Visit note: log grapple for 10 to 20 t excavators

The customer builds excavator attachments and sells them through dealers. He wants a hydraulic bypass log grapple, one whose jaws pass each other, for gripping, lifting and sorting timber. He expects to sell about 150 a year.

**Work**
- 0.55 m² enclosed with the tips meeting, and 5,000 kg carried in the closed jaws.
- At least 2.1 m between the open tips, yet it must also hold a single 180 mm log.
- Drivers shove stacks about with the jaws open. Allow 20 kN outward on one open tip.
- Half a million grips at full pressure, outdoors all year in mud, bark and rain.

**Size**
- No more than 620 mm wide over everything, to work between trailer stakes.
- No more than 1.5 m from the rotator face to the lowest point, at any moment of the travel.
- No more than 500 kg without the rotator.

**Carrier**
- One double-acting oil circuit, 25 MPa and 70 l/min, through the rotator. No electricity.
- Close within 3 s, open within 2 s.
- The grip must hold if a hose bursts.
- The rotator is the carrier's own. It bolts down from above with six M16 screws on a 173 mm circle. Its spigot needs a 120 mm bore and has two G1/2 ports facing down, 60 mm apart.

**Dealers**
- Worn joints must be renewable in an ordinary workshop, and the hydraulic drive must come out without taking the jaws off the frame.

**The maker**
- A steel fabrication shop with its own machining. It won't buy dies or casting patterns for this number, and its welders work from fixtures, so the design must live with weld distortion.

The designer's answer:

**What the jaws must do**

Opening and enclosed area set the size. I put the jaw pivots 900 mm apart and each tip 738 mm out and 706 mm down from its pivot, so the open tips stand 2 × (450 + 738) = 2,376 mm apart. With the tips meeting, they hang 917 mm below the pivots. The triangle between pivots and tips holds 0.41 m² and the hollows of the two jaws add about 0.29. The frame and jaw roots fill about 0.12, which leaves 0.58 m².

Three load cases matter: 49 kN of timber in the closed jaws, 20 kN outward on an open tip, and full pressure with one jaw blocked by a stump. The last is the hardest on the steel.

**One cylinder between two levers**

I want about 21 kN at the meeting tips, 917 mm below the pivots, which asks about 19 kNm of each jaw. I could pin a cylinder between the frame and one jaw and let a link drive the other. On a 125 mm lever it would have to push 308 kN, which takes a 125 mm bore at 25 MPa and nearly doubles the pin loads. Two cylinders would need two holding valves, and still a link to keep the jaws together.

So one cylinder floats between levers on both jaws, 125 and 117 mm long. With a 90 mm bore it pushes 6,362 mm² × 25 MPa = 159 kN, and 159 × 0.121 m gives 19 kNm a jaw. That is 19.2 / 0.917 = 21 kN at the meeting tips. The 435 mm stroke turns the jaws 129.3° and 128.6°. Run out, the pins are 1,110 mm apart. The 56 mm rod, taken over that whole length, buckles at about 810 kN.

A floating cylinder doesn't keep the jaws in step. Gear segments would need a 450 mm radius. Two crossed links do it instead, from the wide jaw's lever pin to pins under the narrow jaw's pivot. Each is 25 mm plate, cranked to run under the cylinder's base pin. The crank puts a 64 mm deep section 18 mm off the line of pull. At an estimated peak of 98 kN a link, near the closed end, that is 61 MPa direct and 103 in bending.

**No shaft through the middle**

With the jaws closed, the cylinder's axis passes 52 mm above the narrow jaw's pivot, and the barrel's radius is 55. A through shaft would run into the barrel. Each pivot therefore gets its own fork, an inner cheek of 8 mm and an outer one of 10 mm with an 8 mm doubler, and a short 60 mm pin. With the wide jaw blocked where the tips meet, cylinder, links and tip together put about 159 + 148 + 42 = 349 kN on its pivots, and some 5% more nearer the open end. At that peak each 60 × 50 mm bush sees 61 MPa and each pin 174 MPa in bending.

The pivots lie 300 mm below the rotator face. The levers swing up to 180 mm above the pivots, which leaves 90 mm under the flange pad.

**Jaws that pass**

The narrow jaw is 432 mm wide over its tines. The wide jaw's tines have 458 mm between them, so 13 mm is free on each side, or 9 at the ends of the narrow jaw's tubes. Tines, tip plates and lever plates are 450 HB wear steel, 15 and 12 mm thick. The lever plates turn the tines through a 120 × 20 mm main tube and a 73 × 10 mm tie tube.

With one jaw blocked, it takes 159 × 0.242 = 38.5 kNm, half through each side of its main tube. Torsion alone is 19.2 kNm / 272,000 mm³ = 71 MPa. Bending at the welds adds to this, and I estimate that the worst spot just reaches yield. The tubes are S355 because it welds readily to the wear plate.

**Pushing with open jaws**

If the piston took the push, 20 kN on one tip would put 20 × 706 / 88 = 160 kN on the cylinder's base, and twice that with both tips pushed. So each tine has a horn that meets a block welded across its fork, at a mean height of 84 mm above the pivot. Each block takes 20 × 706 / 84 / 2 = 84 kN. The tine runs close to one cheek, so about three quarters of that, 63 kN, goes through the 8 mm welds on that side, at about 80 MPa in shear. The piston stays 2 mm off its cap. A 30 mm spear closes a pocket in that cap over the last 16 mm, so the jaws don't slam.

**Oil**

A pilot-operated check valve is bolted to a pad under the barrel, with no hose between it and the piston side. Its relief opens at 35 MPa, or 223 kN, and is vented so that back pressure doesn't raise the setting. At 35 MPa the barrel's 10 mm wall sees 177 MPa at the bore.

A welded 20 × 3 mm pipe feeds the base. Two DN12 hoses with a 90 mm least bend radius drop through the rotator bore and roll beside the barrel. On opening, 114 l/min returns through one of them at about 15 m/s, and at 24 in its 10 mm end fittings. That is far above usual practice, but a larger hose wouldn't bend in this space. The back pressure must be worked out before release; if it is too high, the end fittings need a larger bore.

**Making 150 a year**

Plate parts are laser-cut, and most are welded in fixtures. The hood is one plate with two bends. Tubes and the oil port blocks are sawn; rings, hubs, pins and the cylinder's round parts are turned.

Weld distortion rules the joints. Bores are left small and bored in line after welding, and the two links of a grapple are bored as a pair. Thrust shims from 2 to 6 mm leave 1 mm of end float at each pivot. The narrow jaw's link pin bores are finished before its tines go on, because the tines cover their axis.

Bushes, seals, valve, hoses, nuts and nipples are bought. There are twelve pressed bronze bushes and ten grease nipples.

**Putting it together**

The cylinder and links are pinned to the narrow jaw, then the wide jaw to them. The frame is lowered over the linkage and the four pivots are pinned. The hoses are screwed to the rotator, lowered with it and connected from below. The belly plate goes on last.

For service the jaws are closed. The lever and base pins then lie clear of the cheeks and draw out sideways.

**Check against the brief**

- Area 0.55 m²: met with 0.58, by the sum above.
- 5,000 kg: to be tested. I estimate 140 kN at the cylinder, of 159. A bundle without friction would ask about 212 kN, close under the relief's 223. Pinched between the tips only, a log slips at about 2 × 18 kN × 0.4 = 14 kN, or 1,400 kg.
- Opening: met, 2,376 mm.
- Single 180 mm log: to be tested; I estimate 145 mm. The closed narrow tines pass 15 mm from the wide jaw's tubes, and 1 mm of error in a link takes about half of that. Hence the paired boring.
- 20 kN on an open tip: met, on the stops. Their welds see 80 MPa in shear, where a fillet in S355 may take about 240.
- Half a million grips: not met by the main tubes, the rest to be tested. The valve pad's weld root should last an estimated 650,000 openings. The main tubes' welds see about half of yield in every full grip, and will last less: at 178 MPa a weld of fatigue class 71 stands 2,000,000 × (71 / 178)³ = 127,000 grips. These tubes need a larger diameter, to be worked out for at most 100 MPa at the welds, since half a million grips allow 113 and the stress is an estimate; it adds weight and takes from the 15 mm that the narrow tines have. The inner cheeks, 7 mm from the main tubes of the closed jaws, must be cut back for it, and the narrow jaw's tube moved away from the links, whose grease nipples pass it at 5 mm.
- Mud, bark and rain: to be tested. The rod has a wiper, but the pin joints have only their grease to keep dirt out.
- Width: met, 556 mm over the pin heads.
- Height: met. The tip plate reaches 1,031 mm from its pivot, so the lowest point is 1,331 mm down.
- Mass: an estimated 440 kg, to be weighed.
- Closing: 435 / 183 = 2.4 s, met. Opening: 1.4 s plus about 0.3 s in the cushion, to be timed because of the return flow.
- Burst hose: met for the grip. The open jaws are held up only by the carrier's valve, so if the opening hose bursts they swing shut on anyone between them. A yellow plate welded on each outer cheek, with a person between two jaws cut through it, warns of this. That doesn't remove the danger: before release the rod side needs a holding valve too, which isn't in the model yet. The manual must keep people away from the open jaws, and have them closed or propped apart before any work on the grapple.
- Oil supply: met, one double-acting circuit and nothing electric.
- Rotator: met, six M16 on 173 mm round a 120 mm bore, with G1/2 hose studs 60 mm apart.
- Service: met for the joints, with pressed bushes. Both cylinder pins draw out with the jaws in place; the cylinder's own way out past the closed jaws is to be tested.
- No dies or patterns: met.

One more weak spot is the cylinder's guidance. Run out, the outer guide bands are only 65 mm apart. Pin friction and weight bend the cylinder with about 0.65 kNm, which is 10 kN on a 90 × 15 mm band, or 7.4 MPa. Longer guides don't fit between the pins, so band wear is on the test list.

The model below still has the 120 mm main tubes and no holding valve on the rod side. The tubes and what stands in their way must be changed, and the valve added, before it is released for building.

design.py (build123d, millimetres) builds the pieces and their assembly, and ends with product, the parts list, where each made piece names the folder of its shop programs. Its other words: bodies: what moves as one, the first standing still; joins: how the copies of a body hold; joints: a tree, each at 0 in the pose drawn; stops: copies that meet at the end of a range; loops: pins that close a linkage; cables: drawn only; order: each copy with the way it comes from, and how far; show: about six seconds of the product at work; stands: false if it is held, hung or bolted down; mounted: what a wall, door or bench holds; part_of: the larger machine; carries: the load of its use; yearly: how many are made in a year; spec: the ratings, loads, sizes and flows of such a product; drives: what moves each axis; tools: tool points with their payload. Part 1 of 2:

FILE: design.py
"""Hydraulic bypass log grapple, 0.55 m2, standing open on its tips. The wide jaw is at +x, the narrow jaw at -x."""
from math import asin, atan2, cos, degrees, hypot, pi, radians, sin, tan

from build123d import *


# ---------------------------------------------------------------- axes
PIVOT_X, FRAME_H = 450, 300         # the jaw pivots: from the middle, and below the rotator face
# Places on a jaw: (outward, upward) from its pivot
BIG_TUBE_AT, SMALL_TUBE_AT = (150, 58), (336, 0)
ROD_PIN_AT = (-120, 36)             # wide jaw: rod eye and both links
BASE_PIN_AT = (-105, 52)            # narrow jaw: cylinder base
LINK_PIN_AT = (112, -58)            # narrow jaw: link pins
STROKE = 435                        # closed, the narrow tines stay 15 from the wide jaw's tubes
WIDE_SWING, NARROW_SWING = 129.3, 128.6     # degrees over the whole stroke

# ---------------------------------------------------------------- across the grapple, from its middle
CYL_EYE_W = 158
LEVER_T, LEVER_IN_Y, LINK_GAP = 12, 81, 47
LEVER_OUT_Y = LEVER_IN_Y + LEVER_T + LINK_GAP
LEVER_FACE_Y = LEVER_OUT_Y + LEVER_T
LINK_Y = LEVER_OUT_Y - LINK_GAP / 2
INNER_T, INNER_Y, HUB_GAP = 8, 187, 55
CHEEK_T, CHEEK_Y = 10, INNER_Y + INNER_T + HUB_GAP
DOUBLER_T, DOUBLER_Y = 8, CHEEK_Y + CHEEK_T
FRAME_FACE_Y = DOUBLER_Y + DOUBLER_T
HUB_Y = CHEEK_Y - HUB_GAP / 2

# ---------------------------------------------------------------- frame
FIT_UP = 0.3                                    # play of a tube or plate that is welded into another
CHEEK_TOP, CHEEK_STEP, CHEEK_NOSE_R = 135, 15, 72   # from the pivots
CHEEK_BOTTOM, CHEEK_FLAT_X = -132, 158
CHEEK_LOBE_AT, CHEEK_LOBE_R = (305, -78), 90
INNER_WINDOW = (310, 95)                        # lightens the inner cheek and lets a torch in
INNER_WINDOW_Z, INNER_WINDOW_R = -35, 30
DOUBLER_LAND = 6                                # left round a doubler for its weld
DOUBLER_SHOULDER_AT, DOUBLER_SHOULDER_R = (290, 65), 57
STRIP_H = 46
WARNING_L, WARNING_H, WARNING_T, WARNING_R, WARNING_Z = 200, 120, 3, 10, 25     # on a cheek, behind the doublers' faces
RING_D, RING_L, RING_PREP = 80, CHEEK_T + DOUBLER_T, 5      # pivot rings and their weld chamfers
SLEEVE_L = 35                                   # seats a main pin's inner end and takes its cross bolt
SLEEVE_PREP = 3                                 # the weld chamfer of a sleeve or collar, which also takes a fillet
SLEEVE_IN_Y = INNER_Y + INNER_T - SLEEVE_L
STOP_X, STOP_Z, STOP_L, STOP_T = 64, 75, 70, 20     # the opening stops in the forks, inward and up from a pivot
HOOD_T, HOOD_BEND_R, HOOD_SLOPE = 10, 20, 45
HOOD_END_T, HOOD_END_SLOPE = 8, 36
HOOD_TOP_X, HOOD_APEX_Y = 108, 102
HOOD_H = FRAME_H - CHEEK_TOP
HOOD_SETBACK = (HOOD_BEND_R + HOOD_T) * tan(radians(HOOD_SLOPE / 2))
HOOD_FLAT_Y = HOOD_APEX_Y - HOOD_SETBACK
HOOD_KNEE_Y = HOOD_APEX_Y + HOOD_SETBACK * cos(radians(HOOD_SLOPE))     # where bend and side meet
HOOD_KNEE_DROP = HOOD_SETBACK * sin(radians(HOOD_SLOPE))
HOOD_SIDE_DROP = HOOD_H - HOOD_T * cos(radians(HOOD_SLOPE)) - HOOD_KNEE_DROP
HOOD_SIDE_L = HOOD_SIDE_DROP / sin(radians(HOOD_SLOPE))
HOOD_FOOT_X = HOOD_TOP_X + HOOD_SIDE_DROP / tan(radians(HOOD_END_SLOPE))
END_L = (HOOD_H - HOOD_KNEE_DROP) / sin(radians(HOOD_END_SLOPE))
END_FOOT_X = HOOD_TOP_X + END_L * cos(radians(HOOD_END_SLOPE))
WINDOW_BROW, WINDOW_TOP_Y, WINDOW_R = 90, 79, 10
# Rotator face: 6 x M16 on a 173 circle
ROTATOR_PCD, ROTATOR_BOLTS, ROTATOR_THREAD, ROTATOR_CLEAR_D, ROTATOR_BORE = 173, 6, 16, 17.5, 120
PAD_L, PAD_W, PAD_T, PAD_CHAMFER, PAD_BORE = 208, 194, 20, 8, 122
BELLY_L, BELLY_T, BELLY_Z, BELLY_R = 300, 6, -105, 15   # its bolt heads lie 10 above the edges that clamp a log
BELLY_SLOT, BELLY_SLOTS = (160, 30), 3                  # let bark and water out
RAIL_L, RAIL_W, RAIL_T, BELLY_GAP = 260, 40, 16, 3
BELLY_BOLT, BELLY_BOLT_L, BELLY_BOLT_PITCH, BELLY_BOLTS, BELLY_CLEAR_D = 12, 25, 105, 3, 13.5
SPRING_WASHER_D, SPRING_WASHER_BORE, SPRING_WASHER_T = 29, 13, 3        # DIN 6796, drawn flat
RAIL_Y = INNER_Y - RAIL_W / 2
GUSSET_X, GUSSET_T, GUSSET_FOOT = 170, 6, -110

# ---------------------------------------------------------------- jaws
TINE_T, TINE_ROOT_R, TINE_CROWN_R = 15, 70, 86
TINE_BACK_AT, TINE_BACK_R = (247, -461), 562
TINE_THROAT_AT, TINE_THROAT_R = (297, -543), 427
TINE_LUG_AT, TINE_LUG_R = (85, -85), 77
TINE_TIP_W, TINE_TIP_LIP = 21, 2
LUG_HOLE_D, DRIFT_HOLE_D = 80, 30               # in the tines; in the lever plates, to drive a main pin out
HORN_Z, HORN_R, HORN_FOOT_Z = 92, 5, 36         # the horn on a tine's root that meets the opening stop
HORN_HOLLOW_AT, HORN_HOLLOW_R = (-14, 94), 20
TIP_AT, TIP_LEAN = (738, -706), 17              # leading edge; degrees from plumb
TIP_T, TIP_L, TIP_NOSE_L, TIP_CORNER_R = 15, 180, 42, 30
TIP_NOTCH, TIP_HORN_W, TIP_BEVEL = 55, 15, 8
WIDE_NOTCH_W, NARROW_NOTCH_W = 210, 124
BIG_TUBE_D, BIG_TUBE_WALL = 120, 20             # carries the whole torque when one jaw is blocked
SMALL_TUBE_D, SMALL_TUBE_WALL, TUBE_PROUD = 73, 10, 4
TUBE_PREP = 4                                   # weld chamfers on the wide main tube, which ends flush with its tines
LEVER_EYE_R, LEVER_CROWN_R, LEVER_TAIL_R = 55, 72, 52
LEVER_HEEL_AT = (70, -42)                       # wide jaw
HUB_L, HUB_D, HUB_SPIGOT_D, HUB_LAND = 46, 105, 95, 1.5
HUB_PREP, HUB_NIPPLE_Z = 8, 8                   # weld chamfer; the nipple from the hub's middle
NARROW_TINE_Y = HUB_Y - HUB_L / 2 + HUB_LAND + TINE_T / 2
WIDE_TINE_Y = HUB_Y + HUB_L / 2 - HUB_LAND - TINE_T / 2
WIDE_MAIN_TUBE_L = 2 * WIDE_TINE_Y + TINE_T

# ---------------------------------------------------------------- pins and bushes
MAIN_D, LEVER_D, PIN_PLAY = 60, 50, 0.05        # H7 bores, f7 pins
HEAD_D, HEAD_FLATS, HEAD_H = 72, 64, 10
PIN_THREAD, PIN_PITCH, PIN_THREAD_L, PIN_FLOAT = 40, 1.5, 20, 1
PIN_RELIEF_W, PIN_RELIEF_D, PIN_RELIEF_R, PIN_NECK = 4, 37.6, 0.8, 0.8  # undercuts
LEVER_GRIP = 2 * LEVER_FACE_Y + PIN_FLOAT
BASE_GRIP = 2 * (LEVER_IN_Y + LEVER_T) + PIN_FLOAT
# The main and link pins end inside the grapple, and are held there by a cross bolt
CROSS_BOLT, CROSS_BOLT_L, CROSS_HOLE_D, PIN_HOLE_D = 10, 100, 11, 12
CROSS_EDGE, PIN_PROUD, PIN_LEAD, COLLAR_L = 11, 2, 2, 24                # the bolt from its sleeve's end; the pin beyond it
MAIN_PIN_L = FRAME_FACE_Y - SLEEVE_IN_Y + PIN_PROUD
LINK_PIN_L = LEVER_FACE_Y + COLLAR_L - LEVER_IN_Y + PIN_PROUD
KEEPER_D, KEEPER_T, KEEPER_ARM, KEEPER_PLAY = 96, 6, 25, 0.8
WASHER_D, WASHER_BORE, WASHER_T = 70, 40.5, 4
NUT_D, NUT_H = 56, 12.3                         # GUK M40x1.5
# Each shim is picked from 2 to 6 thick to leave 1 of end float, which takes up 2.5 of weld error either way at each fork
SHIM_D, SHIM_BORE, SHIM_T = 95, 70.3, 4         # it rides on the end of the bush
BUSH_WALL, BUSH_PRESS = 5, 0.07                 # ISO 4379: s6 in an H7 seat
HUB_BUSH_L, LINK_BUSH_L, EYE_BUSH_L = 50, 40, 60
NIPPLE_THREAD, NIPPLE_DRILL, NIPPLE_TAP_L = 8, 6.8, 9   # DIN 71412 M8x1.25, taper thread

# ---------------------------------------------------------------- links
LINK_END_D, LINK_BLEND_R = 95, 20
LINK_EYE_D, LINK_EYE_T = 82, 10     # rings that widen the bush seats
LINK_T, LINK_H, LINK_CRANK = 25, 56, 22
LINK_UNDER_CRANK = 14       # less than the top's, so the cranked part is deeper
LINK_CRANK_FROM, LINK_CRANK_TO, LINK_NECK_L = 280, 460, 130     # it runs low under the cylinder's base pin

# ---------------------------------------------------------------- cylinder 90/56; s runs along it from the base pin
BORE, BARREL_D, ROD_D = 90, 110, 56                             # the bore
CYL_EYE_D, EYE_FLAT = 100, 40                                   # the flat is wider than the rod
CAP_T, CAP_SPIGOT, CAP_FLOOR, CAP_PLAY = 32, 4, 8, 0.04
SEAM_DEPTH, SEAM_BARREL, SEAM_CAP = 9, 8, 3                     # a 60 degree groove, welded through onto the spigot
RUN_OUT_D, RUN_OUT_W = 90.6, 3                                  # for the hone, in front of the cap's spigot
# Opening, the rod's spear shuts the cap's pocket for the last 16, and the jaws arrive at a quarter of their speed or less
CUSHION_D, CUSHION_PLAY, SPEAR_L, SPEAR_TAPER, SPEAR_TAPER_L = 30, 0.16, 18, 0.5, 5
RESERVE = 2                                                     # left behind the piston when the jaws are on their stops
PISTON_D, PISTON_L = 89.4, 50                                   # run right out, piston and gland span two rod diameters
PISTON_THREAD, PISTON_SEAT_D, PISTON_SEAT_L, CYL_PITCH = 42, 45, 14, 2
PISTON_SEAL_Z, PISTON_SEAL_W, PISTON_SEAL_D = -PISTON_L / 2, 6.3, 74.5  # ISO 7425-1 groove
GUIDE_T, GUIDE_W, GUIDE_SPAN = 1.5, 15, 28                              # for guide strip off the roll
ROD_RING_Z, ROD_RING_W, ROD_RING_D = -6, 4, 40.2                        # O-ring 40x3
ROD_RELIEF_D, CYL_RELIEF_W = 39, 4
LOCK_SCREW, LOCK_SCREW_L = 8, 12                                        # under the rear guide band
GLAND_THREAD, GLAND_THREAD_L, GLAND_FLANGE_T = 96, 22, 10
GLAND_SCREW, GLAND_SCREW_L, GLAND_SCREW_Z = 6, 6, -12                   # locks the gland, outside its O-ring
GLAND_LAND_L, GLAND_L, GLAND_NOSE_D, GLAND_BORE = 42, 54, 76, 56.6
GLAND_RING_Z, GLAND_RING_W, GLAND_RING_D, BACKUP_T = -35.5, 6.5, 83.6, 1.5    # O-ring 83x4 and backup ring
WIPER_Z, WIPER_W, WIPER_D, WIPER_MOUTH_D = 5, 5, 64, 61                 # ISO 6195 groove
ROD_SEAL_Z, ROD_SEAL_W, ROD_SEAL_D = -7.5, 8, 66                        # ISO 5597 groove
ROD_GUIDE_Z, ROD_GUIDE_W = -28, 25
SPANNER_D, SPANNER_DEPTH, GLAND_SPANNER_PCD, PISTON_SPANNER_PCD = 8, 6, 88, 64
BARREL_S = EYE_FLAT + CAP_T
ROD_TAIL = PISTON_L + SPEAR_L
PISTON_S = BARREL_S + CAP_SPIGOT + RESERVE + PISTON_L
GLAND_S = PISTON_S + STROKE + GLAND_L
BARREL_L = GLAND_S - BARREL_S

# ---------------------------------------------------------------- ports, valve and hoses; the port blocks, pipe and valve lie under the barrel, and their drops are from its axis
PORT_SEAT, PORT_H, PIPE_DROP = 52, 34, 71
GALLERY_D, CROSSING_D, PORT_HOLE_D = 14, 13.5, 12                       # the base side returns 114 l/min
BASE_PORT_S, BASE_PORT_L, BASE_PORT_W = 55.5, 24, 32
ROD_PORT_L, ROD_PORT_W, ROD_PORT_PREP = 70, 52, 15                      # it is the valve's pad, bevelled to a narrow foot
ROD_PORT_SEAT, ROD_PORT_H = 54, 32                                      # a shallow seat, which spares the barrel's wall
FACE_PORT_X, FACE_RING, FACE_RING_DEPTH = 13, (16, 2.5), 1.9            # two oil holes, sealed by O-rings in the valve's face
PIPE_D, PIPE_WALL, PIPE_SOCKET = 20, 3, 3
VALVE_L, VALVE_W, VALVE_H, VALVE_PORT_Z = 76, 92, 48, 18
VALVE_BOLT, VALVE_BOLT_L, VALVE_BOLT_GRID = 8, 50, (52, 36)
VALVE_GRIP, VALVE_TAP_L, VALVE_DRILL_D, VALVE_DRILL_L = 39, 14, 6.8, 18
CARTRIDGE_AF, CARTRIDGE_L = 29, 14
G12, G_PITCH, G12_SEAL, BONDED_T = 20.96, 1.814, (28.58, 21.54), 2.5    # ISO 228 G1/2 and its bonded seal
STUD_L, HEX_AF, HEX_L, ELBOW_BODY, ELBOW_H = 14, 27, 10, 28, 29.5
THREAD_15L, PITCH_15L, CONE_L, CONE_D, CONE_TIP_D, CONE_DEPTH = 22, 1.5, 12, 17.3, 15, 5    # ISO 8434-1 15L, 24 degree cone
SWIVEL_L, SWIVEL_GRIP, HOSE_END_L, HOSE_END_BORE = 17, 10, 51, 10
HOSE_D, FERRULE_D, FERRULE_L, FERRULE_GRIP = 21, 26, 30, 26
BEND_DROP, BEND_REACH, BEND_R = 42, 72, 22                              # a 90 degree hose end
ROTATOR_PORT_Y, ROTATOR_PORT_DROP = 30, 14                              # two G1/2 ports in the rotator's spigot, in the bore
HOSE_SPLAY, HOSE_TILT = 8, 12                                           # degrees: outward at the rotator, downward at the valve
HOSE_APEX = (-225, 80, 105)                                             # of the loop in mid-stroke, from the pivots' middle
ROD_HOLE_S = GLAND_S - (GLAND_L + GLAND_LAND_L) / 2
VALVE_S, VALVE_DROP = ROD_HOLE_S - FACE_PORT_X, ROD_PORT_SEAT + ROD_PORT_H
PIPE_S = BASE_PORT_S + BASE_PORT_L / 2 - PIPE_SOCKET
PIPE_L = VALVE_S - ROD_PORT_L / 2 + PIPE_SOCKET - PIPE_S

# ---------------------------------------------------------------- the pins in the open pose, (x, z)
PIVOT_Z = (TIP_T - TIP_BEVEL) * sin(radians(TIP_LEAN)) - TIP_AT[1]
TOP_Z = PIVOT_Z + FRAME_H
ROD_PIN = (PIVOT_X + ROD_PIN_AT[0], PIVOT_Z + ROD_PIN_AT[1])
BASE_PIN = (-PIVOT_X - BASE_PIN_AT[0], PIVOT_Z + BASE_PIN_AT[1])
LINK_PIN = (-PIVOT_X - LINK_PIN_AT[0], PIVOT_Z + LINK_PIN_AT[1])
CYL_L = hypot(ROD_PIN[0] - BASE_PIN[0], ROD_PIN[1] - BASE_PIN[1])
CYL_DIP = degrees(atan2(BASE_PIN[1] - ROD_PIN[1], ROD_PIN[0] - BASE_PIN[0]))
LINK_L = hypot(ROD_PIN[0] - LINK_PIN[0], ROD_PIN[1] - LINK_PIN[1])
LINK_RISE = degrees(atan2(ROD_PIN[1] - LINK_PIN[1], ROD_PIN[0] - LINK_PIN[0]))
ROD_L = CYL_L - EYE_FLAT - PISTON_S

FROM_ZERO = (Align.CENTER, Align.CENTER, Align.MIN)
TO_ZERO = (Align.CENTER, Align.CENTER, Align.MAX)


# ================================================================ sketch helpers
def outline(corners):
    """A face inside lines that run counter-clockwise round circles (x, y, r): r > 0 is a round, r < 0 a hollow, 0 a corner."""
    lines = []
    for (x0, y0, r0), (x1, y1, r1) in zip(corners, corners[1:] + corners[:1]):
        way = atan2(y1 - y0, x1 - x0) - asin((r1 - r0) / hypot(x1 - x0, y1 - y0))
        lines.append(((x0 + r0 * sin(way), y0 - r0 * cos(way)), (x1 + r1 * sin(way), y1 - r1 * cos(way)), (cos(way), sin(way))))
    with BuildSketch() as sketch:
        with BuildLine():
            for (start, end, way), following, corner in zip(lines, lines[1:] + lines[:1], corners[1:] + corners[:1]):
                Line(start, end)
                if corner[2]:
                    TangentArc(end, following[0], tangent=way)
        make_face()
    return sketch.sketch


def section(points):
    """Half the section (r, z) of a round piece."""
    with BuildSketch(Plane.XZ) as sketch:
        with BuildLine():
            Polyline(*points, close=True)
        make_face()
    return sketch.sketch


def groove(r, floor_d, z, width):
    """The four corners of a groove about z, in rising order."""
    return [(r, z - width / 2), (floor_d / 2, z - width / 2), (floor_d / 2, z + width / 2), (r, z + width / 2)]


def sleeve(outer, inner, length, edge):
    """Section of a ring about z = 0, chamfered inside and outside."""
    a, b, h = inner / 2, outer / 2, length / 2
    return [(a, edge - h), (a + edge, -h), (b - edge, -h), (b, edge - h), (b, h - edge), (b - edge, h), (a + edge, h), (a, h - edge)]


def hexagon(plane, across_flats):
    with BuildSketch(plane) as sketch:
        RegularPolygon(across_flats / 2, 6, major_radius=False)
    return sketch.sketch


def nipple_hole(outer_d, z=0):
    """The thread and passage of a grease nipple, along +y in a ring."""
    with BuildPart() as hole:
        with Locations(nipple_on(outer_d, z)):
            Cylinder(NIPPLE_THREAD / 2, NIPPLE_TAP_L, align=TO_ZERO)
            Cylinder(NIPPLE_DRILL / 2, outer_d / 2, align=TO_ZERO)
    return hole.part


def nipple_on(outer_d, z=0):
    return Location(Plane((0, outer_d / 2, z), x_dir=(1, 0, 0), z_dir=(0, 1, 0)))


# ================================================================ frame
def cheek_outline(underside):
    """The hood stands on the top edge between two ramps, on which the hood ends lie."""
    ramp_x = HOOD_FOOT_X + FIT_UP
    ramp_top = CHEEK_TOP + (END_FOOT_X - ramp_x) * tan(radians(HOOD_END_SLOPE))
    half = [*underside, (PIVOT_X, 0, CHEEK_NOSE_R), (END_FOOT_X, CHEEK_TOP - CHEEK_STEP, 0), (END_FOOT_X, CHEEK_TOP, 0), (ramp_x, ramp_top, 0), (ramp_x, CHEEK_TOP, 0)]
    return outline(half + [(-x, y, r) for x, y, r in reversed(half)])


def make_cheek():
    with BuildPart() as cheek:
        extrude(cheek_outline([(CHEEK_FLAT_X, CHEEK_BOTTOM, 0), (*CHEEK_LOBE_AT, CHEEK_LOBE_R)]), CHEEK_T / 2, both=True)
        with Locations((PIVOT_X, 0), (-PIVOT_X, 0)):
            Hole((RING_D + FIT_UP) / 2)
    return cheek.part


def make_inner_cheek():
    with BuildPart() as cheek:
        extrude(cheek_outline([(CHEEK_FLAT_X, CHEEK_BOTTOM + CHEEK_LOBE_R, CHEEK_LOBE_R)]), INNER_T / 2, both=True)
        with BuildSketch():
            with Locations((0, INNER_WINDOW_Z)):
                RectangleRounded(*INNER_WINDOW, INNER_WINDOW_R)
        extrude(amount=INNER_T, both=True, mode=Mode.SUBTRACT)
        with Locations((PIVOT_X, 0), (-PIVOT_X, 0)):
            Hole((RING_D + FIT_UP) / 2)
    return cheek.part


def make_doubler():
    foot = CHEEK_BOTTOM + DOUBLER_LAND
    corners = [(CHEEK_FLAT_X, foot, 0), (*CHEEK_LOBE_AT, CHEEK_LOBE_R - DOUBLER_LAND), (PIVOT_X, 0, CHEEK_NOSE_R - DOUBLER_LAND),
               (*DOUBLER_SHOULDER_AT, DOUBLER_SHOULDER_R), (CHEEK_FLAT_X, foot + STRIP_H, 0)]
    with BuildPart() as doubler:
        extrude(outline([(x - PIVOT_X, y, r) for x, y, r in corners]), DOUBLER_T / 2, both=True)
        Hole((RING_D + FIT_UP) / 2)
    return doubler.part


def ring_outside(length, bolted):
    r, h = RING_D / 2, length / 2
    prep, edge = (SLEEVE_PREP, 1) if bolted else (RING_PREP, RING_PREP)
    return [(r - prep, -h), (r, prep - h), (r, h - edge), (r - edge, h)]


def pin_seat(d, length, bolted):
    """A welded ring for a pin. Its big chamfers take the welds; a cross bolt passes its free end, at +z."""
    r, h = d / 2, length / 2
    with BuildPart() as seat:
        revolve(section(ring_outside(length, bolted) + [(r + 1, h), (r, h - 1), (r, 1 - h), (r + 1, -h)]), Axis.Z)
        if bolted:
            with Locations(Plane((0, 0, h - CROSS_EDGE), z_dir=(0, 1, 0))):
                Hole(CROSS_HOLE_D / 2)
    return seat.part


def make_pivot_ring():
    """Seats a main pin in the outer cheek; its welds are dressed flush."""
    return pin_seat(MAIN_D, RING_L, False)


def make_pivot_sleeve():
    return pin_seat(MAIN_D, SLEEVE_L, True)


def make_link_collar():
    return pin_seat(LEVER_D, COLLAR_L, True)


def make_stop_block():
    """Welded across a fork, which it also keeps to width; the tine's horn meets its end at x = 0."""
    with BuildPart() as block:
        Box(STOP_L, HUB_GAP, STOP_T, align=(Align.MAX, Align.CENTER, Align.MIN))
    return block.part


def make_wear_strip():
    with BuildPart() as strip:
        Box(2 * CHEEK_FLAT_X - 2 * FIT_UP, STRIP_H, DOUBLER_T)
    return strip.part


def make_warning_plate():
    """A person between two jaws, cut through the plate so that it can't wear off."""
    jaw = [(24, -40), (80, -10), (62, 42), (50, 42), (60, -4)]
    with BuildPart() as plate:
        with BuildSketch():
            RectangleRounded(WARNING_L, WARNING_H, WARNING_R)
            Polygon(*jaw, align=None, mode=Mode.SUBTRACT)
            Polygon(*[(-x, y) for x, y in reversed(jaw)], align=None, mode=Mode.SUBTRACT)
            with Locations((0, 32)):
                Circle(11, mode=Mode.SUBTRACT)
            with Locations((0, -15)):
                SlotOverall(60, 22, rotation=90, mode=Mode.SUBTRACT)
        extrude(amount=WARNING_T / 2, both=True)
    return plate.part


def make_keeper():
    """The horseshoe that holds a pin's head by its flats."""
    with BuildPart() as keeper:
        with BuildSketch() as seat:
            Circle(HEAD_D / 2 + KEEPER_PLAY)
            Rectangle(KEEPER_D, KEEPER_D, align=(Align.MIN, Align.CENTER))
            Rectangle(2 * KEEPER_D, HEAD_FLATS + KEEPER_PLAY, mode=Mode.INTERSECT)
        with BuildSketch() as ring:
            Circle(KEEPER_D / 2)
            with Locations((KEEPER_ARM, 0)):
                Rectangle(KEEPER_D, KEEPER_D, align=(Align.MIN, Align.CENTER), mode=Mode.SUBTRACT)
        extrude(ring.sketch, KEEPER_T)
        extrude(seat.sketch, KEEPER_T, mode=Mode.SUBTRACT)
    return keeper.part


def make_hood():
    """One plate with two bends; its origin is the middle of the rotator face."""
    slope, outer_r = radians(HOOD_SLOPE), HOOD_BEND_R + HOOD_T
    knee, inner_knee = (HOOD_KNEE_Y, -HOOD_KNEE_DROP), (HOOD_KNEE_Y - HOOD_T * sin(slope), -HOOD_KNEE_DROP - HOOD_T * cos(slope))
    with BuildPart() as hood:
        with BuildSketch(Plane.YZ):
            with BuildLine():
                Polyline((HOOD_FLAT_Y, -HOOD_T), (0, -HOOD_T), (0, 0), (HOOD_FLAT_Y, 0))
                RadiusArc((HOOD_FLAT_Y, 0), knee, outer_r)
                Line(knee, inner_knee)
                RadiusArc((HOOD_FLAT_Y, -HOOD_T), inner_knee, HOOD_BEND_R)
            make_face()
        extrude(amount=HOOD_TOP_X, both=True)
        with BuildSketch(Plane((0, *knee), x_dir=(1, 0, 0), z_dir=(0, sin(slope), cos(slope)))):
            Polygon((-HOOD_TOP_X, 0), (HOOD_TOP_X, 0), (HOOD_FOOT_X, HOOD_SIDE_L), (-HOOD_FOOT_X, HOOD_SIDE_L), align=None)
        extrude(amount=-HOOD_T)
        mirror(about=Plane.XZ)
        Hole(ROTATOR_BORE / 2)
        with PolarLocations(ROTATOR_PCD / 2, ROTATOR_BOLTS):
            Hole(ROTATOR_CLEAR_D / 2)
    return hood.part


def make_flange_pad():
    """Under the hood's top; the chamfers clear the bends and take the weld."""
    with BuildPart() as pad:
        Box(PAD_L, PAD_W, PAD_T, align=TO_ZERO)
        chamfer(pad.edges().filter_by(Axis.X).group_by(Axis.Z)[-1], PAD_CHAMFER)
        Hole(PAD_BORE / 2)
        with PolarLocations(ROTATOR_PCD / 2, ROTATOR_BOLTS):
            Hole(ROTATOR_THREAD / 2)
    return pad.part


def make_hood_end():
    """x runs down the slope; the cylinder and links swing in the window."""
    side_l = HOOD_SIDE_DROP / sin(radians(HOOD_END_SLOPE))
    half = [(0, HOOD_KNEE_Y), (side_l, DOUBLER_Y), (END_L, DOUBLER_Y), (END_L, INNER_Y), (WINDOW_BROW, WINDOW_TOP_Y)]
    with BuildPart() as end:
        with BuildSketch() as blank:
            Polygon(*[(x, -y) for x, y in half], *reversed(half), align=None)
            fillet(blank.vertices().group_by(Axis.X)[1], WINDOW_R)
        extrude(amount=HOOD_END_T)
    return end.part


def make_belly_plate():
    """Guards the cylinder and the links. It goes on last, for the frame is lowered over them."""
    with BuildPart() as belly:
        with BuildSketch():
            RectangleRounded(BELLY_L, 2 * (INNER_Y - BELLY_GAP), BELLY_R)
            with GridLocations(BELLY_L / (BELLY_SLOTS + 1), 0, BELLY_SLOTS, 1):
                SlotOverall(*BELLY_SLOT, rotation=90, mode=Mode.SUBTRACT)
        extrude(amount=-BELLY_T)
        with GridLocations(BELLY_BOLT_PITCH, 2 * RAIL_Y, BELLY_BOLTS, 2):
            Hole(BELLY_CLEAR_D / 2)
    return belly.part


def make_belly_rail():
    with BuildPart() as rail:
        Box(RAIL_L, RAIL_W, RAIL_T, align=FROM_ZERO)
        with GridLocations(BELLY_BOLT_PITCH, 0, BELLY_BOLTS, 1):
            Hole(BELLY_BOLT / 2)
    return rail.part


def make_gusset():
    """Ties the inner cheek to the outer cheek and the hood; x runs outward from the inner cheek."""
    slope = radians(HOOD_SLOPE)
    under_hood = FRAME_H - (CHEEK_Y - HOOD_APEX_Y) * tan(slope) - HOOD_T / cos(slope)
    with BuildPart() as gusset:
        with BuildSketch():
            Polygon((0, GUSSET_FOOT), (HUB_GAP, GUSSET_FOOT), (HUB_GAP, under_hood), (0, under_hood + HUB_GAP * tan(slope)), align=None)
        extrude(amount=GUSSET_T / 2, both=True)
    return gusset.part


# ================================================================ jaws
def on_tip(along, out):
    """A place on the jaw, along the tip plate from its leading edge and out from its inner face."""
    lean = radians(TIP_LEAN)
    return TIP_AT[0] + along * sin(lean) + out * cos(lean), TIP_AT[1] + along * cos(lean) - out * sin(lean)


def tube_holes():
    return [(BIG_TUBE_AT, BIG_TUBE_D + FIT_UP), (SMALL_TUBE_AT, SMALL_TUBE_D + FIT_UP)]


def jaw_plate(corners, holes, thickness):
    with BuildPart() as plate:
        extrude(outline(corners), thickness / 2, both=True)
        for at, d in holes + tube_holes():
            with Locations(at):
                Hole(d / 2)
    return plate.part


def make_tine():
    corners = [(0, 0, TINE_ROOT_R), (*TINE_LUG_AT, TINE_LUG_R), (*TINE_THROAT_AT, -TINE_THROAT_R),
               (*on_tip(TIP_NOSE_L, -TINE_TIP_LIP), 0), (*on_tip(TIP_NOSE_L, TINE_TIP_W - TINE_TIP_LIP), 0),
               (*TINE_BACK_AT, TINE_BACK_R), (*BIG_TUBE_AT, TINE_CROWN_R),
               (*HORN_HOLLOW_AT, -HORN_HOLLOW_R), (HORN_R - STOP_X, HORN_Z, HORN_R), (-STOP_X - HORN_HOLLOW_R, HORN_FOOT_Z, -HORN_HOLLOW_R)]
    return jaw_plate(corners, [((0, 0), HUB_SPIGOT_D + FIT_UP), (TINE_LUG_AT, LUG_HOLE_D)], TINE_T)


def lever_plate(eyes, holes):
    corners = [*[(*at, LEVER_EYE_R) for at in eyes], (*SMALL_TUBE_AT, LEVER_TAIL_R), (*BIG_TUBE_AT, LEVER_CROWN_R)]
    return jaw_plate(corners, holes, LEVER_T)


def make_wide_lever_plate():
    return lever_plate([ROD_PIN_AT, (0, -LEVER_EYE_R / 4), LEVER_HEEL_AT], [(ROD_PIN_AT, LEVER_D), ((0, 0), DRIFT_HOLE_D)])


def make_narrow_lever_plate():
    return lever_plate([BASE_PIN_AT, (-LEVER_EYE_R / 4, -LEVER_EYE_R / 4), LINK_PIN_AT], [(BASE_PIN_AT, LEVER_D), (LINK_PIN_AT, LEVER_D), ((0, 0), DRIFT_HOLE_D)])


def make_link_plate():
    """The narrow jaw's outer plates carry only the link pins."""
    return lever_plate([LINK_PIN_AT], [(LINK_PIN_AT, LEVER_D)])


def tip_plate(tine_y, notch_w):
    """y runs back from the leading edge, z out from the inner face; the tines stand on its shoulders."""
    outer, inner = tine_y + TINE_T / 2, tine_y - TINE_T / 2 - FIT_UP / 2
    half = [(outer, 0), (outer, TIP_NOSE_L), (inner, TIP_NOSE_L), (inner, TIP_L), (inner - TIP_HORN_W, TIP_L), (notch_w / 2, TIP_L - TIP_NOTCH)]
    with BuildPart() as plate:
        with BuildSketch() as blank:
            Polygon(*half, *[(-x, y) for x, y in reversed(half)], align=None)
            fillet(blank.vertices().group_by(Axis.Y)[0], TIP_CORNER_R)
        extrude(amount=TIP_T)
        with BuildSketch(Plane.YZ):     # the bevel
            Polygon((0, TIP_T - TIP_BEVEL), (TIP_BEVEL, TIP_T), (0, TIP_T), align=None)
        extrude(amount=outer, both=True, mode=Mode.SUBTRACT)
    return plate.part


def make_wide_tip_plate():
    return tip_plate(WIDE_TINE_Y, WIDE_NOTCH_W)


def make_narrow_tip_plate():
    return tip_plate(NARROW_TINE_Y, NARROW_NOTCH_W)


def cross_tube_length(tine_y):
    return 2 * (tine_y + TINE_T / 2 + TUBE_PROUD)


def tube(d, wall, length):
    with BuildPart() as piece:
        Cylinder(d / 2, length)
        Hole(d / 2 - wall)
    return piece.part


def make_wide_main_tube():
    """Its ends pass between the outer cheeks as the jaw closes, so they and their welds are flush with the tines."""
    with BuildPart() as piece:
        Cylinder(BIG_TUBE_D / 2, WIDE_MAIN_TUBE_L)
        chamfer(piece.edges().filter_by(GeomType.CIRCLE), TUBE_PREP)
        Hole(BIG_TUBE_D / 2 - BIG_TUBE_WALL)
    return piece.part


def make_wide_tie_tube():
    return tube(SMALL_TUBE_D, SMALL_TUBE_WALL, cross_tube_length(WIDE_TINE_Y))


def make_narrow_main_tube():
    return tube(BIG_TUBE_D, BIG_TUBE_WALL, cross_tube_length(NARROW_TINE_Y))


def make_narrow_tie_tube():
    return tube(SMALL_TUBE_D, SMALL_TUBE_WALL, cross_tube_length(NARROW_TINE_Y))


def hub_outside():
    h, spigot, r = HUB_L / 2, HUB_SPIGOT_D / 2, HUB_D / 2
    shoulder = HUB_LAND + TINE_T - h
    return [(spigot - HUB_PREP, -h), (spigot, HUB_PREP - h), (spigot, shoulder), (r, shoulder), (r, h - 1), (r - 1, h)]


def make_hub():
    r, h = MAIN_D / 2 + BUSH_WALL, HUB_L / 2
    with BuildPart() as hub:
        revolve(section(hub_outside() + [(r + 1, h), (r, h - 1), (r, 1 - h), (r + 1, -h)]), Axis.Z)
        add(nipple_hole(HUB_D, HUB_NIPPLE_Z), mode=Mode.SUBTRACT)
    return hub.part


# ================================================================ pins
def head_outside(d):
    """From the end of the ground shank up to the top of the head, whose underside is z = 0."""
    r, head = (d - PIN_PLAY) / 2, HEAD_D / 2
    return [(r, -PIN_RELIEF_W), (r - PIN_NECK, -PIN_RELIEF_W / 2), (r - PIN_NECK, 0), (head, 0), (head, HEAD_H - 1), (head - 1, HEAD_H)]


def threaded_end(d, grip):
    r, end, thread, relief = (d - PIN_PLAY) / 2, -grip - PIN_THREAD_L, PIN_THREAD / 2, PIN_RELIEF_D / 2
    return [(thread - 1.5, end), (thread, end + 1.5), (thread, -grip - PIN_RELIEF_W), (relief, -grip - PIN_RELIEF_W / 2), (relief, -grip), (r - 1, -grip), (r, 1 - grip)]


def plain_end(d, length):
    r = (d - PIN_PLAY) / 2
    return [(r - PIN_LEAD, -length), (r, PIN_LEAD - length)]


def cross_bolt_z(length):
    return PIN_PROUD + CROSS_EDGE - length


def pin(d, end, cross_z=None):
    with BuildPart() as piece:
        revolve(section([(0, end[0][1]), *end, *head_outside(d), (0, HEAD_H)]), Axis.Z)
        floors = (PIN_RELIEF_D / 2, (d - PIN_PLAY) / 2 - PIN_NECK)
        fillet([edge for edge in piece.edges().filter_by(GeomType.CIRCLE) if any(abs(edge.radius - r) < 0.01 for r in floors)], PIN_RELIEF_R)
        Box(2 * HEAD_D, HEAD_FLATS, -3 * end[0][1], mode=Mode.INTERSECT)
        if cross_z:
            with Locations(Plane((0, 0, cross_z), z_dir=(0, 1, 0))):
                Hole(PIN_HOLE_D / 2)
    return piece.part


def make_main_pin():
    return pin(MAIN_D, plain_end(MAIN_D, MAIN_PIN_L), cross_bolt_z(MAIN_PIN_L))


def make_lever_pin():
    return pin(LEVER_D, threaded_end(LEVER_D, LEVER_GRIP))


def make_base_pin():
    return pin(LEVER_D, threaded_end(LEVER_D, BASE_GRIP))


def make_link_pin():
    return pin(LEVER_D, plain_end(LEVER_D, LINK_PIN_L), cross_bolt_z(LINK_PIN_L))


def make_pin_washer():
    return tube(WASHER_D, (WASHER_D - WASHER_BORE) / 2, WASHER_T)


def make_thrust_shim():
    return tube(SHIM_D, (SHIM_D - SHIM_BORE) / 2, SHIM_T)


# ================================================================ links
LINK_ENDS = [Rot(0, 0, 90), Pos(LINK_L, 0)]     # each with its y toward the grease nipple


def make_link_bar():
    """From the lower bore at the origin to the upper one."""
    r, h = LINK_END_D / 2, LINK_H / 2
    lower = [(0, -h), (LINK_CRANK_FROM, -h), (LINK_CRANK_TO, LINK_UNDER_CRANK - h), (LINK_L - LINK_NECK_L, LINK_UNDER_CRANK - h), (LINK_L, -h)]
    upper = [(LINK_L, h), (LINK_L - LINK_NECK_L / 2, LINK_CRANK + h), (LINK_CRANK_TO, LINK_CRANK + h), (LINK_CRANK_FROM, h), (0, h)]
    with BuildPart() as bar:
        with BuildSketch() as blank:
            Polygon(*lower, *upper, align=None)
            with Locations(*LINK_ENDS):
                Circle(r)
            fillet([corner for corner in blank.vertices() if 0 < corner.X < r or LINK_L - r < corner.X < LINK_L], LINK_BLEND_R)
        extrude(amount=LINK_T / 2, both=True)
        with Locations(*LINK_ENDS):
            Hole(LEVER_D / 2 + BUSH_WALL)
            add(nipple_hole(LINK_END_D), mode=Mode.SUBTRACT)
    return bar.part


def make_link_eye():
    """One is welded to each side of each end of a link bar, and bored with it."""
    return tube(LINK_EYE_D, (LINK_EYE_D - LEVER_D) / 2 - BUSH_WALL, LINK_EYE_T)


# ================================================================ cylinder
def make_cylinder_eye():
    """The rod or the base cap is welded to the flat at +x."""
    with BuildPart() as eye:
        revolve(section(sleeve(CYL_EYE_D, LEVER_D + 2 * BUSH_WALL, CYL_EYE_W, 1)), Axis.Z)
        with Locations(Plane.YZ.offset(EYE_FLAT)):
            Box(CYL_EYE_D, 2 * CYL_EYE_W, CYL_EYE_D, align=FROM_ZERO, mode=Mode.SUBTRACT)
        add(nipple_hole(CYL_EYE_D), mode=Mode.SUBTRACT)
    return eye.part


def cap_outside():
    r, spigot, top = BARREL_D / 2, (BORE - CAP_PLAY) / 2, CAP_T + CAP_SPIGOT
    return [(r - 1, 0), (r, 1), (r, CAP_T - SEAM_CAP), (r - SEAM_DEPTH, CAP_T), (spigot, CAP_T), (spigot, top - 1), (spigot - 1, top)]


def cap_pocket():
    r, top = CUSHION_D / 2, CAP_T + CAP_SPIGOT
    return [(r + 0.5, top), (r, top - 0.5), (r, CAP_FLOOR)]


def port_seat(drop, z, length):
    """The flat at +x of the cap or the barrel on which a port block stands."""
    with BuildPart() as seat:
        with Locations((drop, 0, z)):
            Box(PORT_H, BARREL_D, length + FIT_UP, align=(Align.MIN, Align.CENTER, Align.CENTER))
    return seat.part


def make_base_cap():
    """The oil comes in at the bottom of the cushion's pocket."""
    with BuildPart() as cap:
        revolve(section([(0, 0), *cap_outside(), *cap_pocket(), (0, CAP_FLOOR)]), Axis.Z)
        add(port_seat(PORT_SEAT, BASE_PORT_S - EYE_FLAT, BASE_PORT_L), mode=Mode.SUBTRACT)
        with Locations(Plane((PORT_SEAT, 0, BASE_PORT_S - EYE_FLAT), z_dir=(1, 0, 0))):
            Hole(GALLERY_D / 2, PORT_SEAT)
    return cap.part


def make_barrel():
    """z runs from the base cap to the gland; the rod port is at +x."""
    r, bore, thread = BARREL_D / 2, BORE / 2, GLAND_THREAD / 2
    relief = BARREL_L - GLAND_THREAD_L - CYL_RELIEF_W
    wall = [(bore, 0), (r - SEAM_DEPTH, 0), (r, SEAM_BARREL), (r, BARREL_L - 1), (r - 1, BARREL_L), (thread + 0.5, BARREL_L), (thread, BARREL_L - 0.5),
            *reversed(groove(thread, GLAND_THREAD + 0.6, relief + CYL_RELIEF_W / 2, CYL_RELIEF_W)[1:]), (bore + 1.2, relief), (bore, relief - 3),
            *reversed(groove(bore, RUN_OUT_D, CAP_SPIGOT + RUN_OUT_W / 2, RUN_OUT_W))]
    with BuildPart() as barrel:
        revolve(section(wall), Axis.Z)
        add(port_seat(ROD_PORT_SEAT, VALVE_S - BARREL_S, ROD_PORT_L), mode=Mode.SUBTRACT)
        with Locations(Plane((ROD_PORT_SEAT, 0, ROD_HOLE_S - BARREL_S), z_dir=(1, 0, 0))):
            Cylinder(PORT_HOLE_D / 2, ROD_PORT_SEAT, align=TO_ZERO, mode=Mode.SUBTRACT)
        with Locations(Plane((0, 0, BARREL_L + GLAND_SCREW_Z), z_dir=(1, 0, 0))):
            Cylinder(GLAND_SCREW / 2, BARREL_D, align=FROM_ZERO, mode=Mode.SUBTRACT)
    return barrel.part


def pipe_entry(seat, x, way, depth):
    """The pipe's socket in a port block's face at x, which looks along way, and the drilling behind it."""
    with BuildPart() as entry:
        with Locations(Plane((x, 0, PIPE_DROP - seat), z_dir=(way, 0, 0))):
            Cylinder((PIPE_D + FIT_UP) / 2, PIPE_SOCKET, align=TO_ZERO)
            Cylinder(CROSSING_D / 2, depth, align=TO_ZERO)
    return entry.part


def make_base_port():
    """Turns the oil from the pipe into the cap, on which it stands with z = 0."""
    with BuildPart() as block:
        Box(BASE_PORT_L, BASE_PORT_W, PORT_H, align=FROM_ZERO)
        Cylinder(GALLERY_D / 2, PIPE_DROP - PORT_SEAT + GALLERY_D / 2, align=FROM_ZERO, mode=Mode.SUBTRACT)
        add(pipe_entry(PORT_SEAT, BASE_PORT_L / 2, 1, BASE_PORT_L / 2), mode=Mode.SUBTRACT)
    return block.part


def make_rod_port():
    """Stands on the barrel with z = 0 and carries the valve. The hole at +x feeds the rod side, the one at -x the pipe."""
    with BuildPart() as pad:
        Box(ROD_PORT_L, ROD_PORT_W, ROD_PORT_H, align=FROM_ZERO)
        chamfer(pad.edges().filter_by(Axis.X).group_by(Axis.Z)[0], ROD_PORT_PREP)
        with Locations((FACE_PORT_X, 0, ROD_PORT_H)):
            Hole(PORT_HOLE_D / 2)
        with Locations((-FACE_PORT_X, 0, ROD_PORT_H)):
            Hole(GALLERY_D / 2, VALVE_DROP - PIPE_DROP + GALLERY_D / 2)
        add(pipe_entry(ROD_PORT_SEAT, -ROD_PORT_L / 2, -1, ROD_PORT_L / 2 - FACE_PORT_X), mode=Mode.SUBTRACT)
        with Locations((0, 0, ROD_PORT_H)), GridLocations(*VALVE_BOLT_GRID, 2, 2):
            Hole(VALVE_BOLT / 2, VALVE_TAP_L)
            Hole(VALVE_DRILL_D / 2, VALVE_DRILL_L)
    return pad.part


def rod_outside():
    """From the cushion's spear to the end that is welded; z = 0 is the shoulder that the piston seats on."""
    thread, seat, r, spear = PISTON_THREAD / 2, PISTON_SEAT_D / 2 - 0.025, ROD_D / 2, (CUSHION_D - CUSHION_PLAY) / 2
    step = 1 - PISTON_SEAT_L
    return [(spear - SPEAR_TAPER, -ROD_TAIL), (spear, SPEAR_TAPER_L - ROD_TAIL), (spear, -PISTON_L), (thread - 1.5, -PISTON_L), (thread, 1.5 - PISTON_L),
            *groove(thread, ROD_RELIEF_D, step - CYL_RELIEF_W / 2, CYL_RELIEF_W)[:3],
            (seat - 1, step), (seat, step + 1), *groove(seat, ROD_RING_D, ROD_RING_Z, ROD_RING_W), (seat, 0), (r - 1, 0), (r, 3), (r, ROD_L)]


def make_rod():
    with BuildPart() as rod:
        revolve(section([(0, -ROD_TAIL), *rod_outside(), (0, ROD_L)]), Axis.Z)
    return rod.part


PISTON_GUIDES_Z = (PISTON_SEAL_Z - GUIDE_SPAN / 2, PISTON_SEAL_Z + GUIDE_SPAN / 2)
LOCK_SCREW_Z = PISTON_GUIDES_Z[0]


def make_piston():
    r, thread, seat, guide_d = PISTON_D / 2, PISTON_THREAD / 2, PISTON_SEAT_D / 2, BORE - 2 * GUIDE_T
    wall = [(r - 1, -PISTON_L), (r, 1 - PISTON_L),
            *groove(r, guide_d, PISTON_GUIDES_Z[0], GUIDE_W), *groove(r, PISTON_SEAL_D, PISTON_SEAL_Z, PISTON_SEAL_W), *groove(r, guide_d, PISTON_GUIDES_Z[1], GUIDE_W),
            (r, -1), (r - 1, 0), (seat + 0.75, 0), (seat, -2), (seat, -PISTON_SEAT_L), (thread, -PISTON_SEAT_L), (thread, -PISTON_L)]
    with BuildPart() as piston:
        revolve(section(wall), Axis.Z)
        with Locations(Plane((0, 0, LOCK_SCREW_Z), z_dir=(1, 0, 0))):
            Cylinder(LOCK_SCREW / 2, r, align=FROM_ZERO, mode=Mode.SUBTRACT)
        with Locations((0, PISTON_SPANNER_PCD / 2, -PISTON_L), (0, -PISTON_SPANNER_PCD / 2, -PISTON_L)):
            Cylinder(SPANNER_D / 2, SPANNER_DEPTH, align=FROM_ZERO, mode=Mode.SUBTRACT)
    return piston.part


def make_gland():
    """z = 0 is the face that seats on the barrel."""
    nose, land, thread, r, bore = GLAND_NOSE_D / 2, BORE / 2 - 0.04, GLAND_THREAD / 2, BARREL_D / 2, GLAND_BORE / 2
    start = 1 - GLAND_THREAD_L
    outside = [(nose - 1, -GLAND_L), (nose, 1 - GLAND_L), (nose, -GLAND_LAND_L), (land - 0.5, -GLAND_LAND_L), (land, 0.5 - GLAND_LAND_L),
               *groove(land, GLAND_RING_D, GLAND_RING_Z, GLAND_RING_W), (land, start), (thread - 1.5, start), (thread, start + 1.5),
               *groove(thread, GLAND_THREAD - 3, -CYL_RELIEF_W / 2, CYL_RELIEF_W)[:3], (r, 0), (r, GLAND_FLANGE_T - 1), (r - 1, GLAND_FLANGE_T)]
    inside = [(bore + 1, -GLAND_L), (bore, 1 - GLAND_L), *groove(bore, ROD_D + 2 * GUIDE_T, ROD_GUIDE_Z, ROD_GUIDE_W), *groove(bore, ROD_SEAL_D, ROD_SEAL_Z, ROD_SEAL_W),
              *groove(bore, WIPER_D, WIPER_Z, WIPER_W)[:3], (WIPER_MOUTH_D / 2, WIPER_Z + WIPER_W / 2), (WIPER_MOUTH_D / 2, GLAND_FLANGE_T)]
    with BuildPart() as gland:
        revolve(section(outside + inside[::-1]), Axis.Z)
        with Locations((0, 0, GLAND_FLANGE_T)), PolarLocations(GLAND_SPANNER_PCD / 2, 4):
            Hole(SPANNER_D / 2, SPANNER_DEPTH)
    return gland.part


def make_pipe():
    return tube(PIPE_D, PIPE_WALL, PIPE_L)


# ================================================================ bought parts
def ring(points):
    with BuildPart() as piece:
        revolve(section(points), Axis.Z)
    return piece.part


def bush(d, length, grease_z=None):
    """ISO 4379, with a grease groove and its hole at +y where the housing feeds it."""
    with BuildPart() as piece:
        revolve(section(sleeve(d + 2 * BUSH_WALL + BUSH_PRESS, d, length, 0.5)), Axis.Z)
        if grease_z is not None:
            with Locations((0, 0, grease_z)):
                Cylinder(d / 2 + 1, 6, mode=Mode.SUBTRACT)
            with Locations(Plane((0, 0, grease_z), z_dir=(0, 1, 0))):
                Cylinder(2.5, d, align=FROM_ZERO, mode=Mode.SUBTRACT)
    return piece.part


def make_hub_bush():
    return bush(MAIN_D, HUB_BUSH_L, HUB_NIPPLE_Z)


def make_link_bush():
    return bush(LEVER_D, LINK_BUSH_L, 0)


def make_eye_bush():
    return bush(LEVER_D, EYE_BUSH_L)

def make_lock_nut():     # without its nylon ring
    with BuildPart() as nut:
        Cylinder(NUT_D / 2, NUT_H, align=FROM_ZERO)
        chamfer(nut.edges().sort_by(Axis.Z)[-1], 3)
        with PolarLocations(NUT_D / 2, 4):
            Box(5, 6, NUT_H, align=FROM_ZERO, mode=Mode.SUBTRACT)
        Hole(PIN_THREAD / 2)
    return nut.part


def make_grease_nipple():
    with BuildPart() as nipple:
        revolve(section([(0, -5.5), (NIPPLE_THREAD / 2, -5.5), (NIPPLE_THREAD / 2, 1), (2.4, 1), (2.4, 6), (3.25, 7.2), (3.25, 8), (2.2, 9.5), (0, 9.5)]), Axis.Z)
        extrude(hexagon(Plane.XY, 9), 3.5)
        Hole(1)
    return nipple.part


def make_belly_bolt():
    with BuildPart() as bolt:
        extrude(hexagon(Plane.XY, 18), 7.5)
        Cylinder(BELLY_BOLT / 2, BELLY_BOLT_L, align=TO_ZERO)
    return bolt.part


def make_spring_washer():
    return tube(SPRING_WASHER_D, (SPRING_WASHER_D - SPRING_WASHER_BORE) / 2, SPRING_WASHER_T)


def cap_screw(d, length, head_d, key):
    with BuildPart() as screw:
        Cylinder(head_d / 2, d, align=FROM_ZERO)
        Cylinder(d / 2, length, align=TO_ZERO)
        extrude(hexagon(Plane.XY.offset(d), key), -d / 2, mode=Mode.SUBTRACT)
    return screw.part


def make_cross_nut():
    with BuildPart() as nut:
        extrude(hexagon(Plane.XY, 16), 8.4)
        Cylinder(7.5, 11.4, align=FROM_ZERO)
        Hole(CROSS_BOLT / 2)
    return nut.part


def set_screw(d, length):
    with BuildPart() as screw:
        Cylinder(d / 2, length, align=TO_ZERO)
        chamfer(screw.edges().sort_by(Axis.Z)[0], 0.6)
        extrude(hexagon(Plane.XY, d / 2), -0.4 * length, mode=Mode.SUBTRACT)
    return screw.part


def make_o_ring(bore, cord):     # the seals are drawn free, and so reach into what squeezes them
    with BuildPart() as o_ring:
        Torus((bore + cord) / 2, cord / 2)
    return o_ring.part


def make_backup_ring():
    """Closes the gap behind the gland's O-ring; it is no seal, and isn't squeezed."""
    return tube(BORE, (BORE - GLAND_RING_D) / 2, BACKUP_T)


def make_piston_guide():
    return tube(BORE - 0.06, GUIDE_T - 0.03, GUIDE_W - 0.2)


def make_rod_guide():
    return tube(ROD_D + 2 * GUIDE_T, GUIDE_T - 0.03, ROD_GUIDE_W - 0.2)


def make_piston_seal():
    floor, lip, h = PISTON_SEAL_D / 2, BORE / 2 + 1, PISTON_SEAL_W / 2 - 0.4
    return ring([(floor, 1 - h), (floor + 1, -h), (lip - 2, -h), (lip, -1), (lip, 1), (lip - 2, h), (floor + 1, h), (floor, h - 1)])


def make_rod_seal():
    """A U-cup, open toward the oil."""
    rod, floor, h = ROD_D / 2, ROD_SEAL_D / 2, ROD_SEAL_W / 2
    return ring([(rod + 0.2, h), (rod - 0.5, 2 - h), (rod + 1, 0.2 - h), ((rod + floor) / 2, 0), (floor - 1, 0.2 - h), (floor + 0.3, 2 - h), (floor, h)])


def make_wiper():
    rod, floor, h, mouth = ROD_D / 2, WIPER_D / 2, WIPER_W / 2, WIPER_MOUTH_D / 2 - 0.2
    return ring([(rod + 0.8, -h), (floor, -h), (floor, h - 0.2), (mouth, h - 0.2), (rod + 0.6, h + 4), (rod - 0.5, h + 4), (rod + 0.8, h - 1)])


def bonded_seal(outer, bore):
    return tube(outer, (outer - bore) / 2, BONDED_T)


def make_check_valve():     # the insides of its cartridges and the pilot drilling are left out
    """Bolted on the rod port with z = 0. The closing hose at -y feeds the pipe through the check; the opening hose at +y feeds the rod side and the pilot."""
    with BuildPart() as valve:
        with BuildSketch():
            RectangleRounded(VALVE_L, VALVE_W, 3)
        extrude(amount=VALVE_H)
        for side in (-1, 1):
            cap = Plane((side * VALVE_L / 2, 0, VALVE_H / 2), x_dir=(0, 1, 0), z_dir=(side, 0, 0))
            extrude(hexagon(cap, CARTRIDGE_AF), CARTRIDGE_L)     # the check at -x, the shock relief at +x
            with Locations((side * FACE_PORT_X, 0)):
                Cylinder(FACE_RING[0] / 2 + FACE_RING[1], FACE_RING_DEPTH, align=FROM_ZERO, mode=Mode.SUBTRACT)
                Cylinder(GALLERY_D / 2, VALVE_PORT_Z + GALLERY_D / 2, align=FROM_ZERO, mode=Mode.SUBTRACT)
            with Locations(Plane((0, side * VALVE_W / 2, VALVE_PORT_Z), z_dir=(0, side, 0))):
                Hole(G12 / 2, STUD_L + 3)
            gallery = Vector(FACE_PORT_X, STUD_L - VALVE_W / 2) * side
            with Locations(Plane((side * FACE_PORT_X, 0, VALVE_PORT_Z), z_dir=gallery)):
                Cylinder(CROSSING_D / 2, gallery.length, align=TO_ZERO, mode=Mode.SUBTRACT)
        with Locations((0, 0, VALVE_H)), GridLocations(*VALVE_BOLT_GRID, 2, 2):
            CounterBoreHole(4.5, 7, VALVE_H - VALVE_GRIP)
    return valve.part


def cone_nipple():
    """The male end of a 15L fitting, from z = 0."""
    r, tip, bore = THREAD_15L / 2, CONE_TIP_D / 2, PORT_HOLE_D / 2
    return ring([(bore, 0), (r, 0), (r, CONE_L), (CONE_D / 2, CONE_L), (tip, CONE_L - CONE_DEPTH), (bore, CONE_L - CONE_DEPTH)])


def make_hose_stud():
    """ISO 8434-1 stud adaptor G1/2 to 15L."""
    with BuildPart() as stud:
        Cylinder(G12 / 2, STUD_L, align=TO_ZERO)
        extrude(hexagon(Plane.XY, HEX_AF), HEX_L)
        Hole(PORT_HOLE_D / 2)
        with Locations((0, 0, HEX_L)):
            add(cone_nipple())
    return stud.part


ELBOW_LEG = Plane((-ELBOW_BODY / 2, 0, ELBOW_H), x_dir=(0, 1, 0), z_dir=(-1, 0, 0))


def make_hose_elbow():     # drawn as one with the nut that locks its direction
    """ISO 8434-1 adjustable stud elbow G1/2 to 15L; the hose leaves toward -x."""
    with BuildPart() as elbow:
        Cylinder(G12 / 2, STUD_L, align=TO_ZERO)
        extrude(hexagon(Plane.XY, HEX_AF), HEX_L)
        Cylinder(THREAD_15L / 2, ELBOW_H, align=FROM_ZERO)
        with Locations((0, 0, ELBOW_H)):
            Box(ELBOW_BODY, THREAD_15L + 2, THREAD_15L + 2)
        with Locations((0, 0, ELBOW_H + PORT_HOLE_D / 2 + 1)):
            Cylinder(CROSSING_D / 2, 2 * ELBOW_H, align=TO_ZERO, mode=Mode.SUBTRACT)
        with Locations(ELBOW_LEG):
            Hole(PORT_HOLE_D / 2, ELBOW_BODY / 2)
            add(cone_nipple())
    return elbow.part


def swivel_nut():
    """A DKOL 15L nut, as one with its sealing cone; z = 0 is its open face."""
    bore, nose = HOSE_END_BORE / 2, SWIVEL_GRIP - CONE_DEPTH
    with BuildPart() as nut:
        extrude(hexagon(Plane.XY, HEX_AF), SWIVEL_L)
        Hole(bore)
        Cylinder(THREAD_15L / 2, SWIVEL_GRIP, align=FROM_ZERO, mode=Mode.SUBTRACT)
        revolve(section([(bore, nose), (CONE_TIP_D / 2, nose), (CONE_D / 2, SWIVEL_GRIP), (bore, SWIVEL_GRIP)]), Axis.Z)
    return nut.part


def hose_end(turned):
    """A nut, a straight or swept tube, and the ferrule that is crimped on the hose."""
    bore, neck = HOSE_END_BORE / 2, HOSE_END_L - FERRULE_L
    with BuildPart() as end:
        with BuildLine():
            if turned:
                FilletPolyline((0, 0, SWIVEL_L), (0, 0, BEND_DROP), (BEND_REACH - FERRULE_L, 0, BEND_DROP), radius=BEND_R)
            else:
                Line((0, 0, SWIVEL_L), (0, 0, neck))
        with BuildSketch(Plane.XY.offset(SWIVEL_L)):
            Circle(CONE_TIP_D / 2)
            Circle(bore, mode=Mode.SUBTRACT)
        sweep()
        add(swivel_nut())
        with Locations(BEND_MOUTH if turned else Pos(0, 0, HOSE_END_L)):
            Cylinder(FERRULE_D / 2, FERRULE_L, align=TO_ZERO)
            Hole(HOSE_D / 2, FERRULE_GRIP)
            Hole(bore, FERRULE_L)
    return end.part


BEND_MOUTH = Pos(BEND_REACH, 0, BEND_DROP) * Rot(0, 90, 0)


def make_hose_end():
    return hose_end(False)


def make_hose_bend():
    return hose_end(True)


# ================================================================ places
SIDES = (-1, 1)     # near, far
FRAME = Pos(0, 0, PIVOT_Z)
WIDE = Pos(PIVOT_X, 0, PIVOT_Z)
NARROW = Pos(-PIVOT_X, 0, PIVOT_Z) * Rot(0, 0, 180)
CYLINDER = Pos(BASE_PIN[0], 0, BASE_PIN[1]) * Rot(0, CYL_DIP, 0)
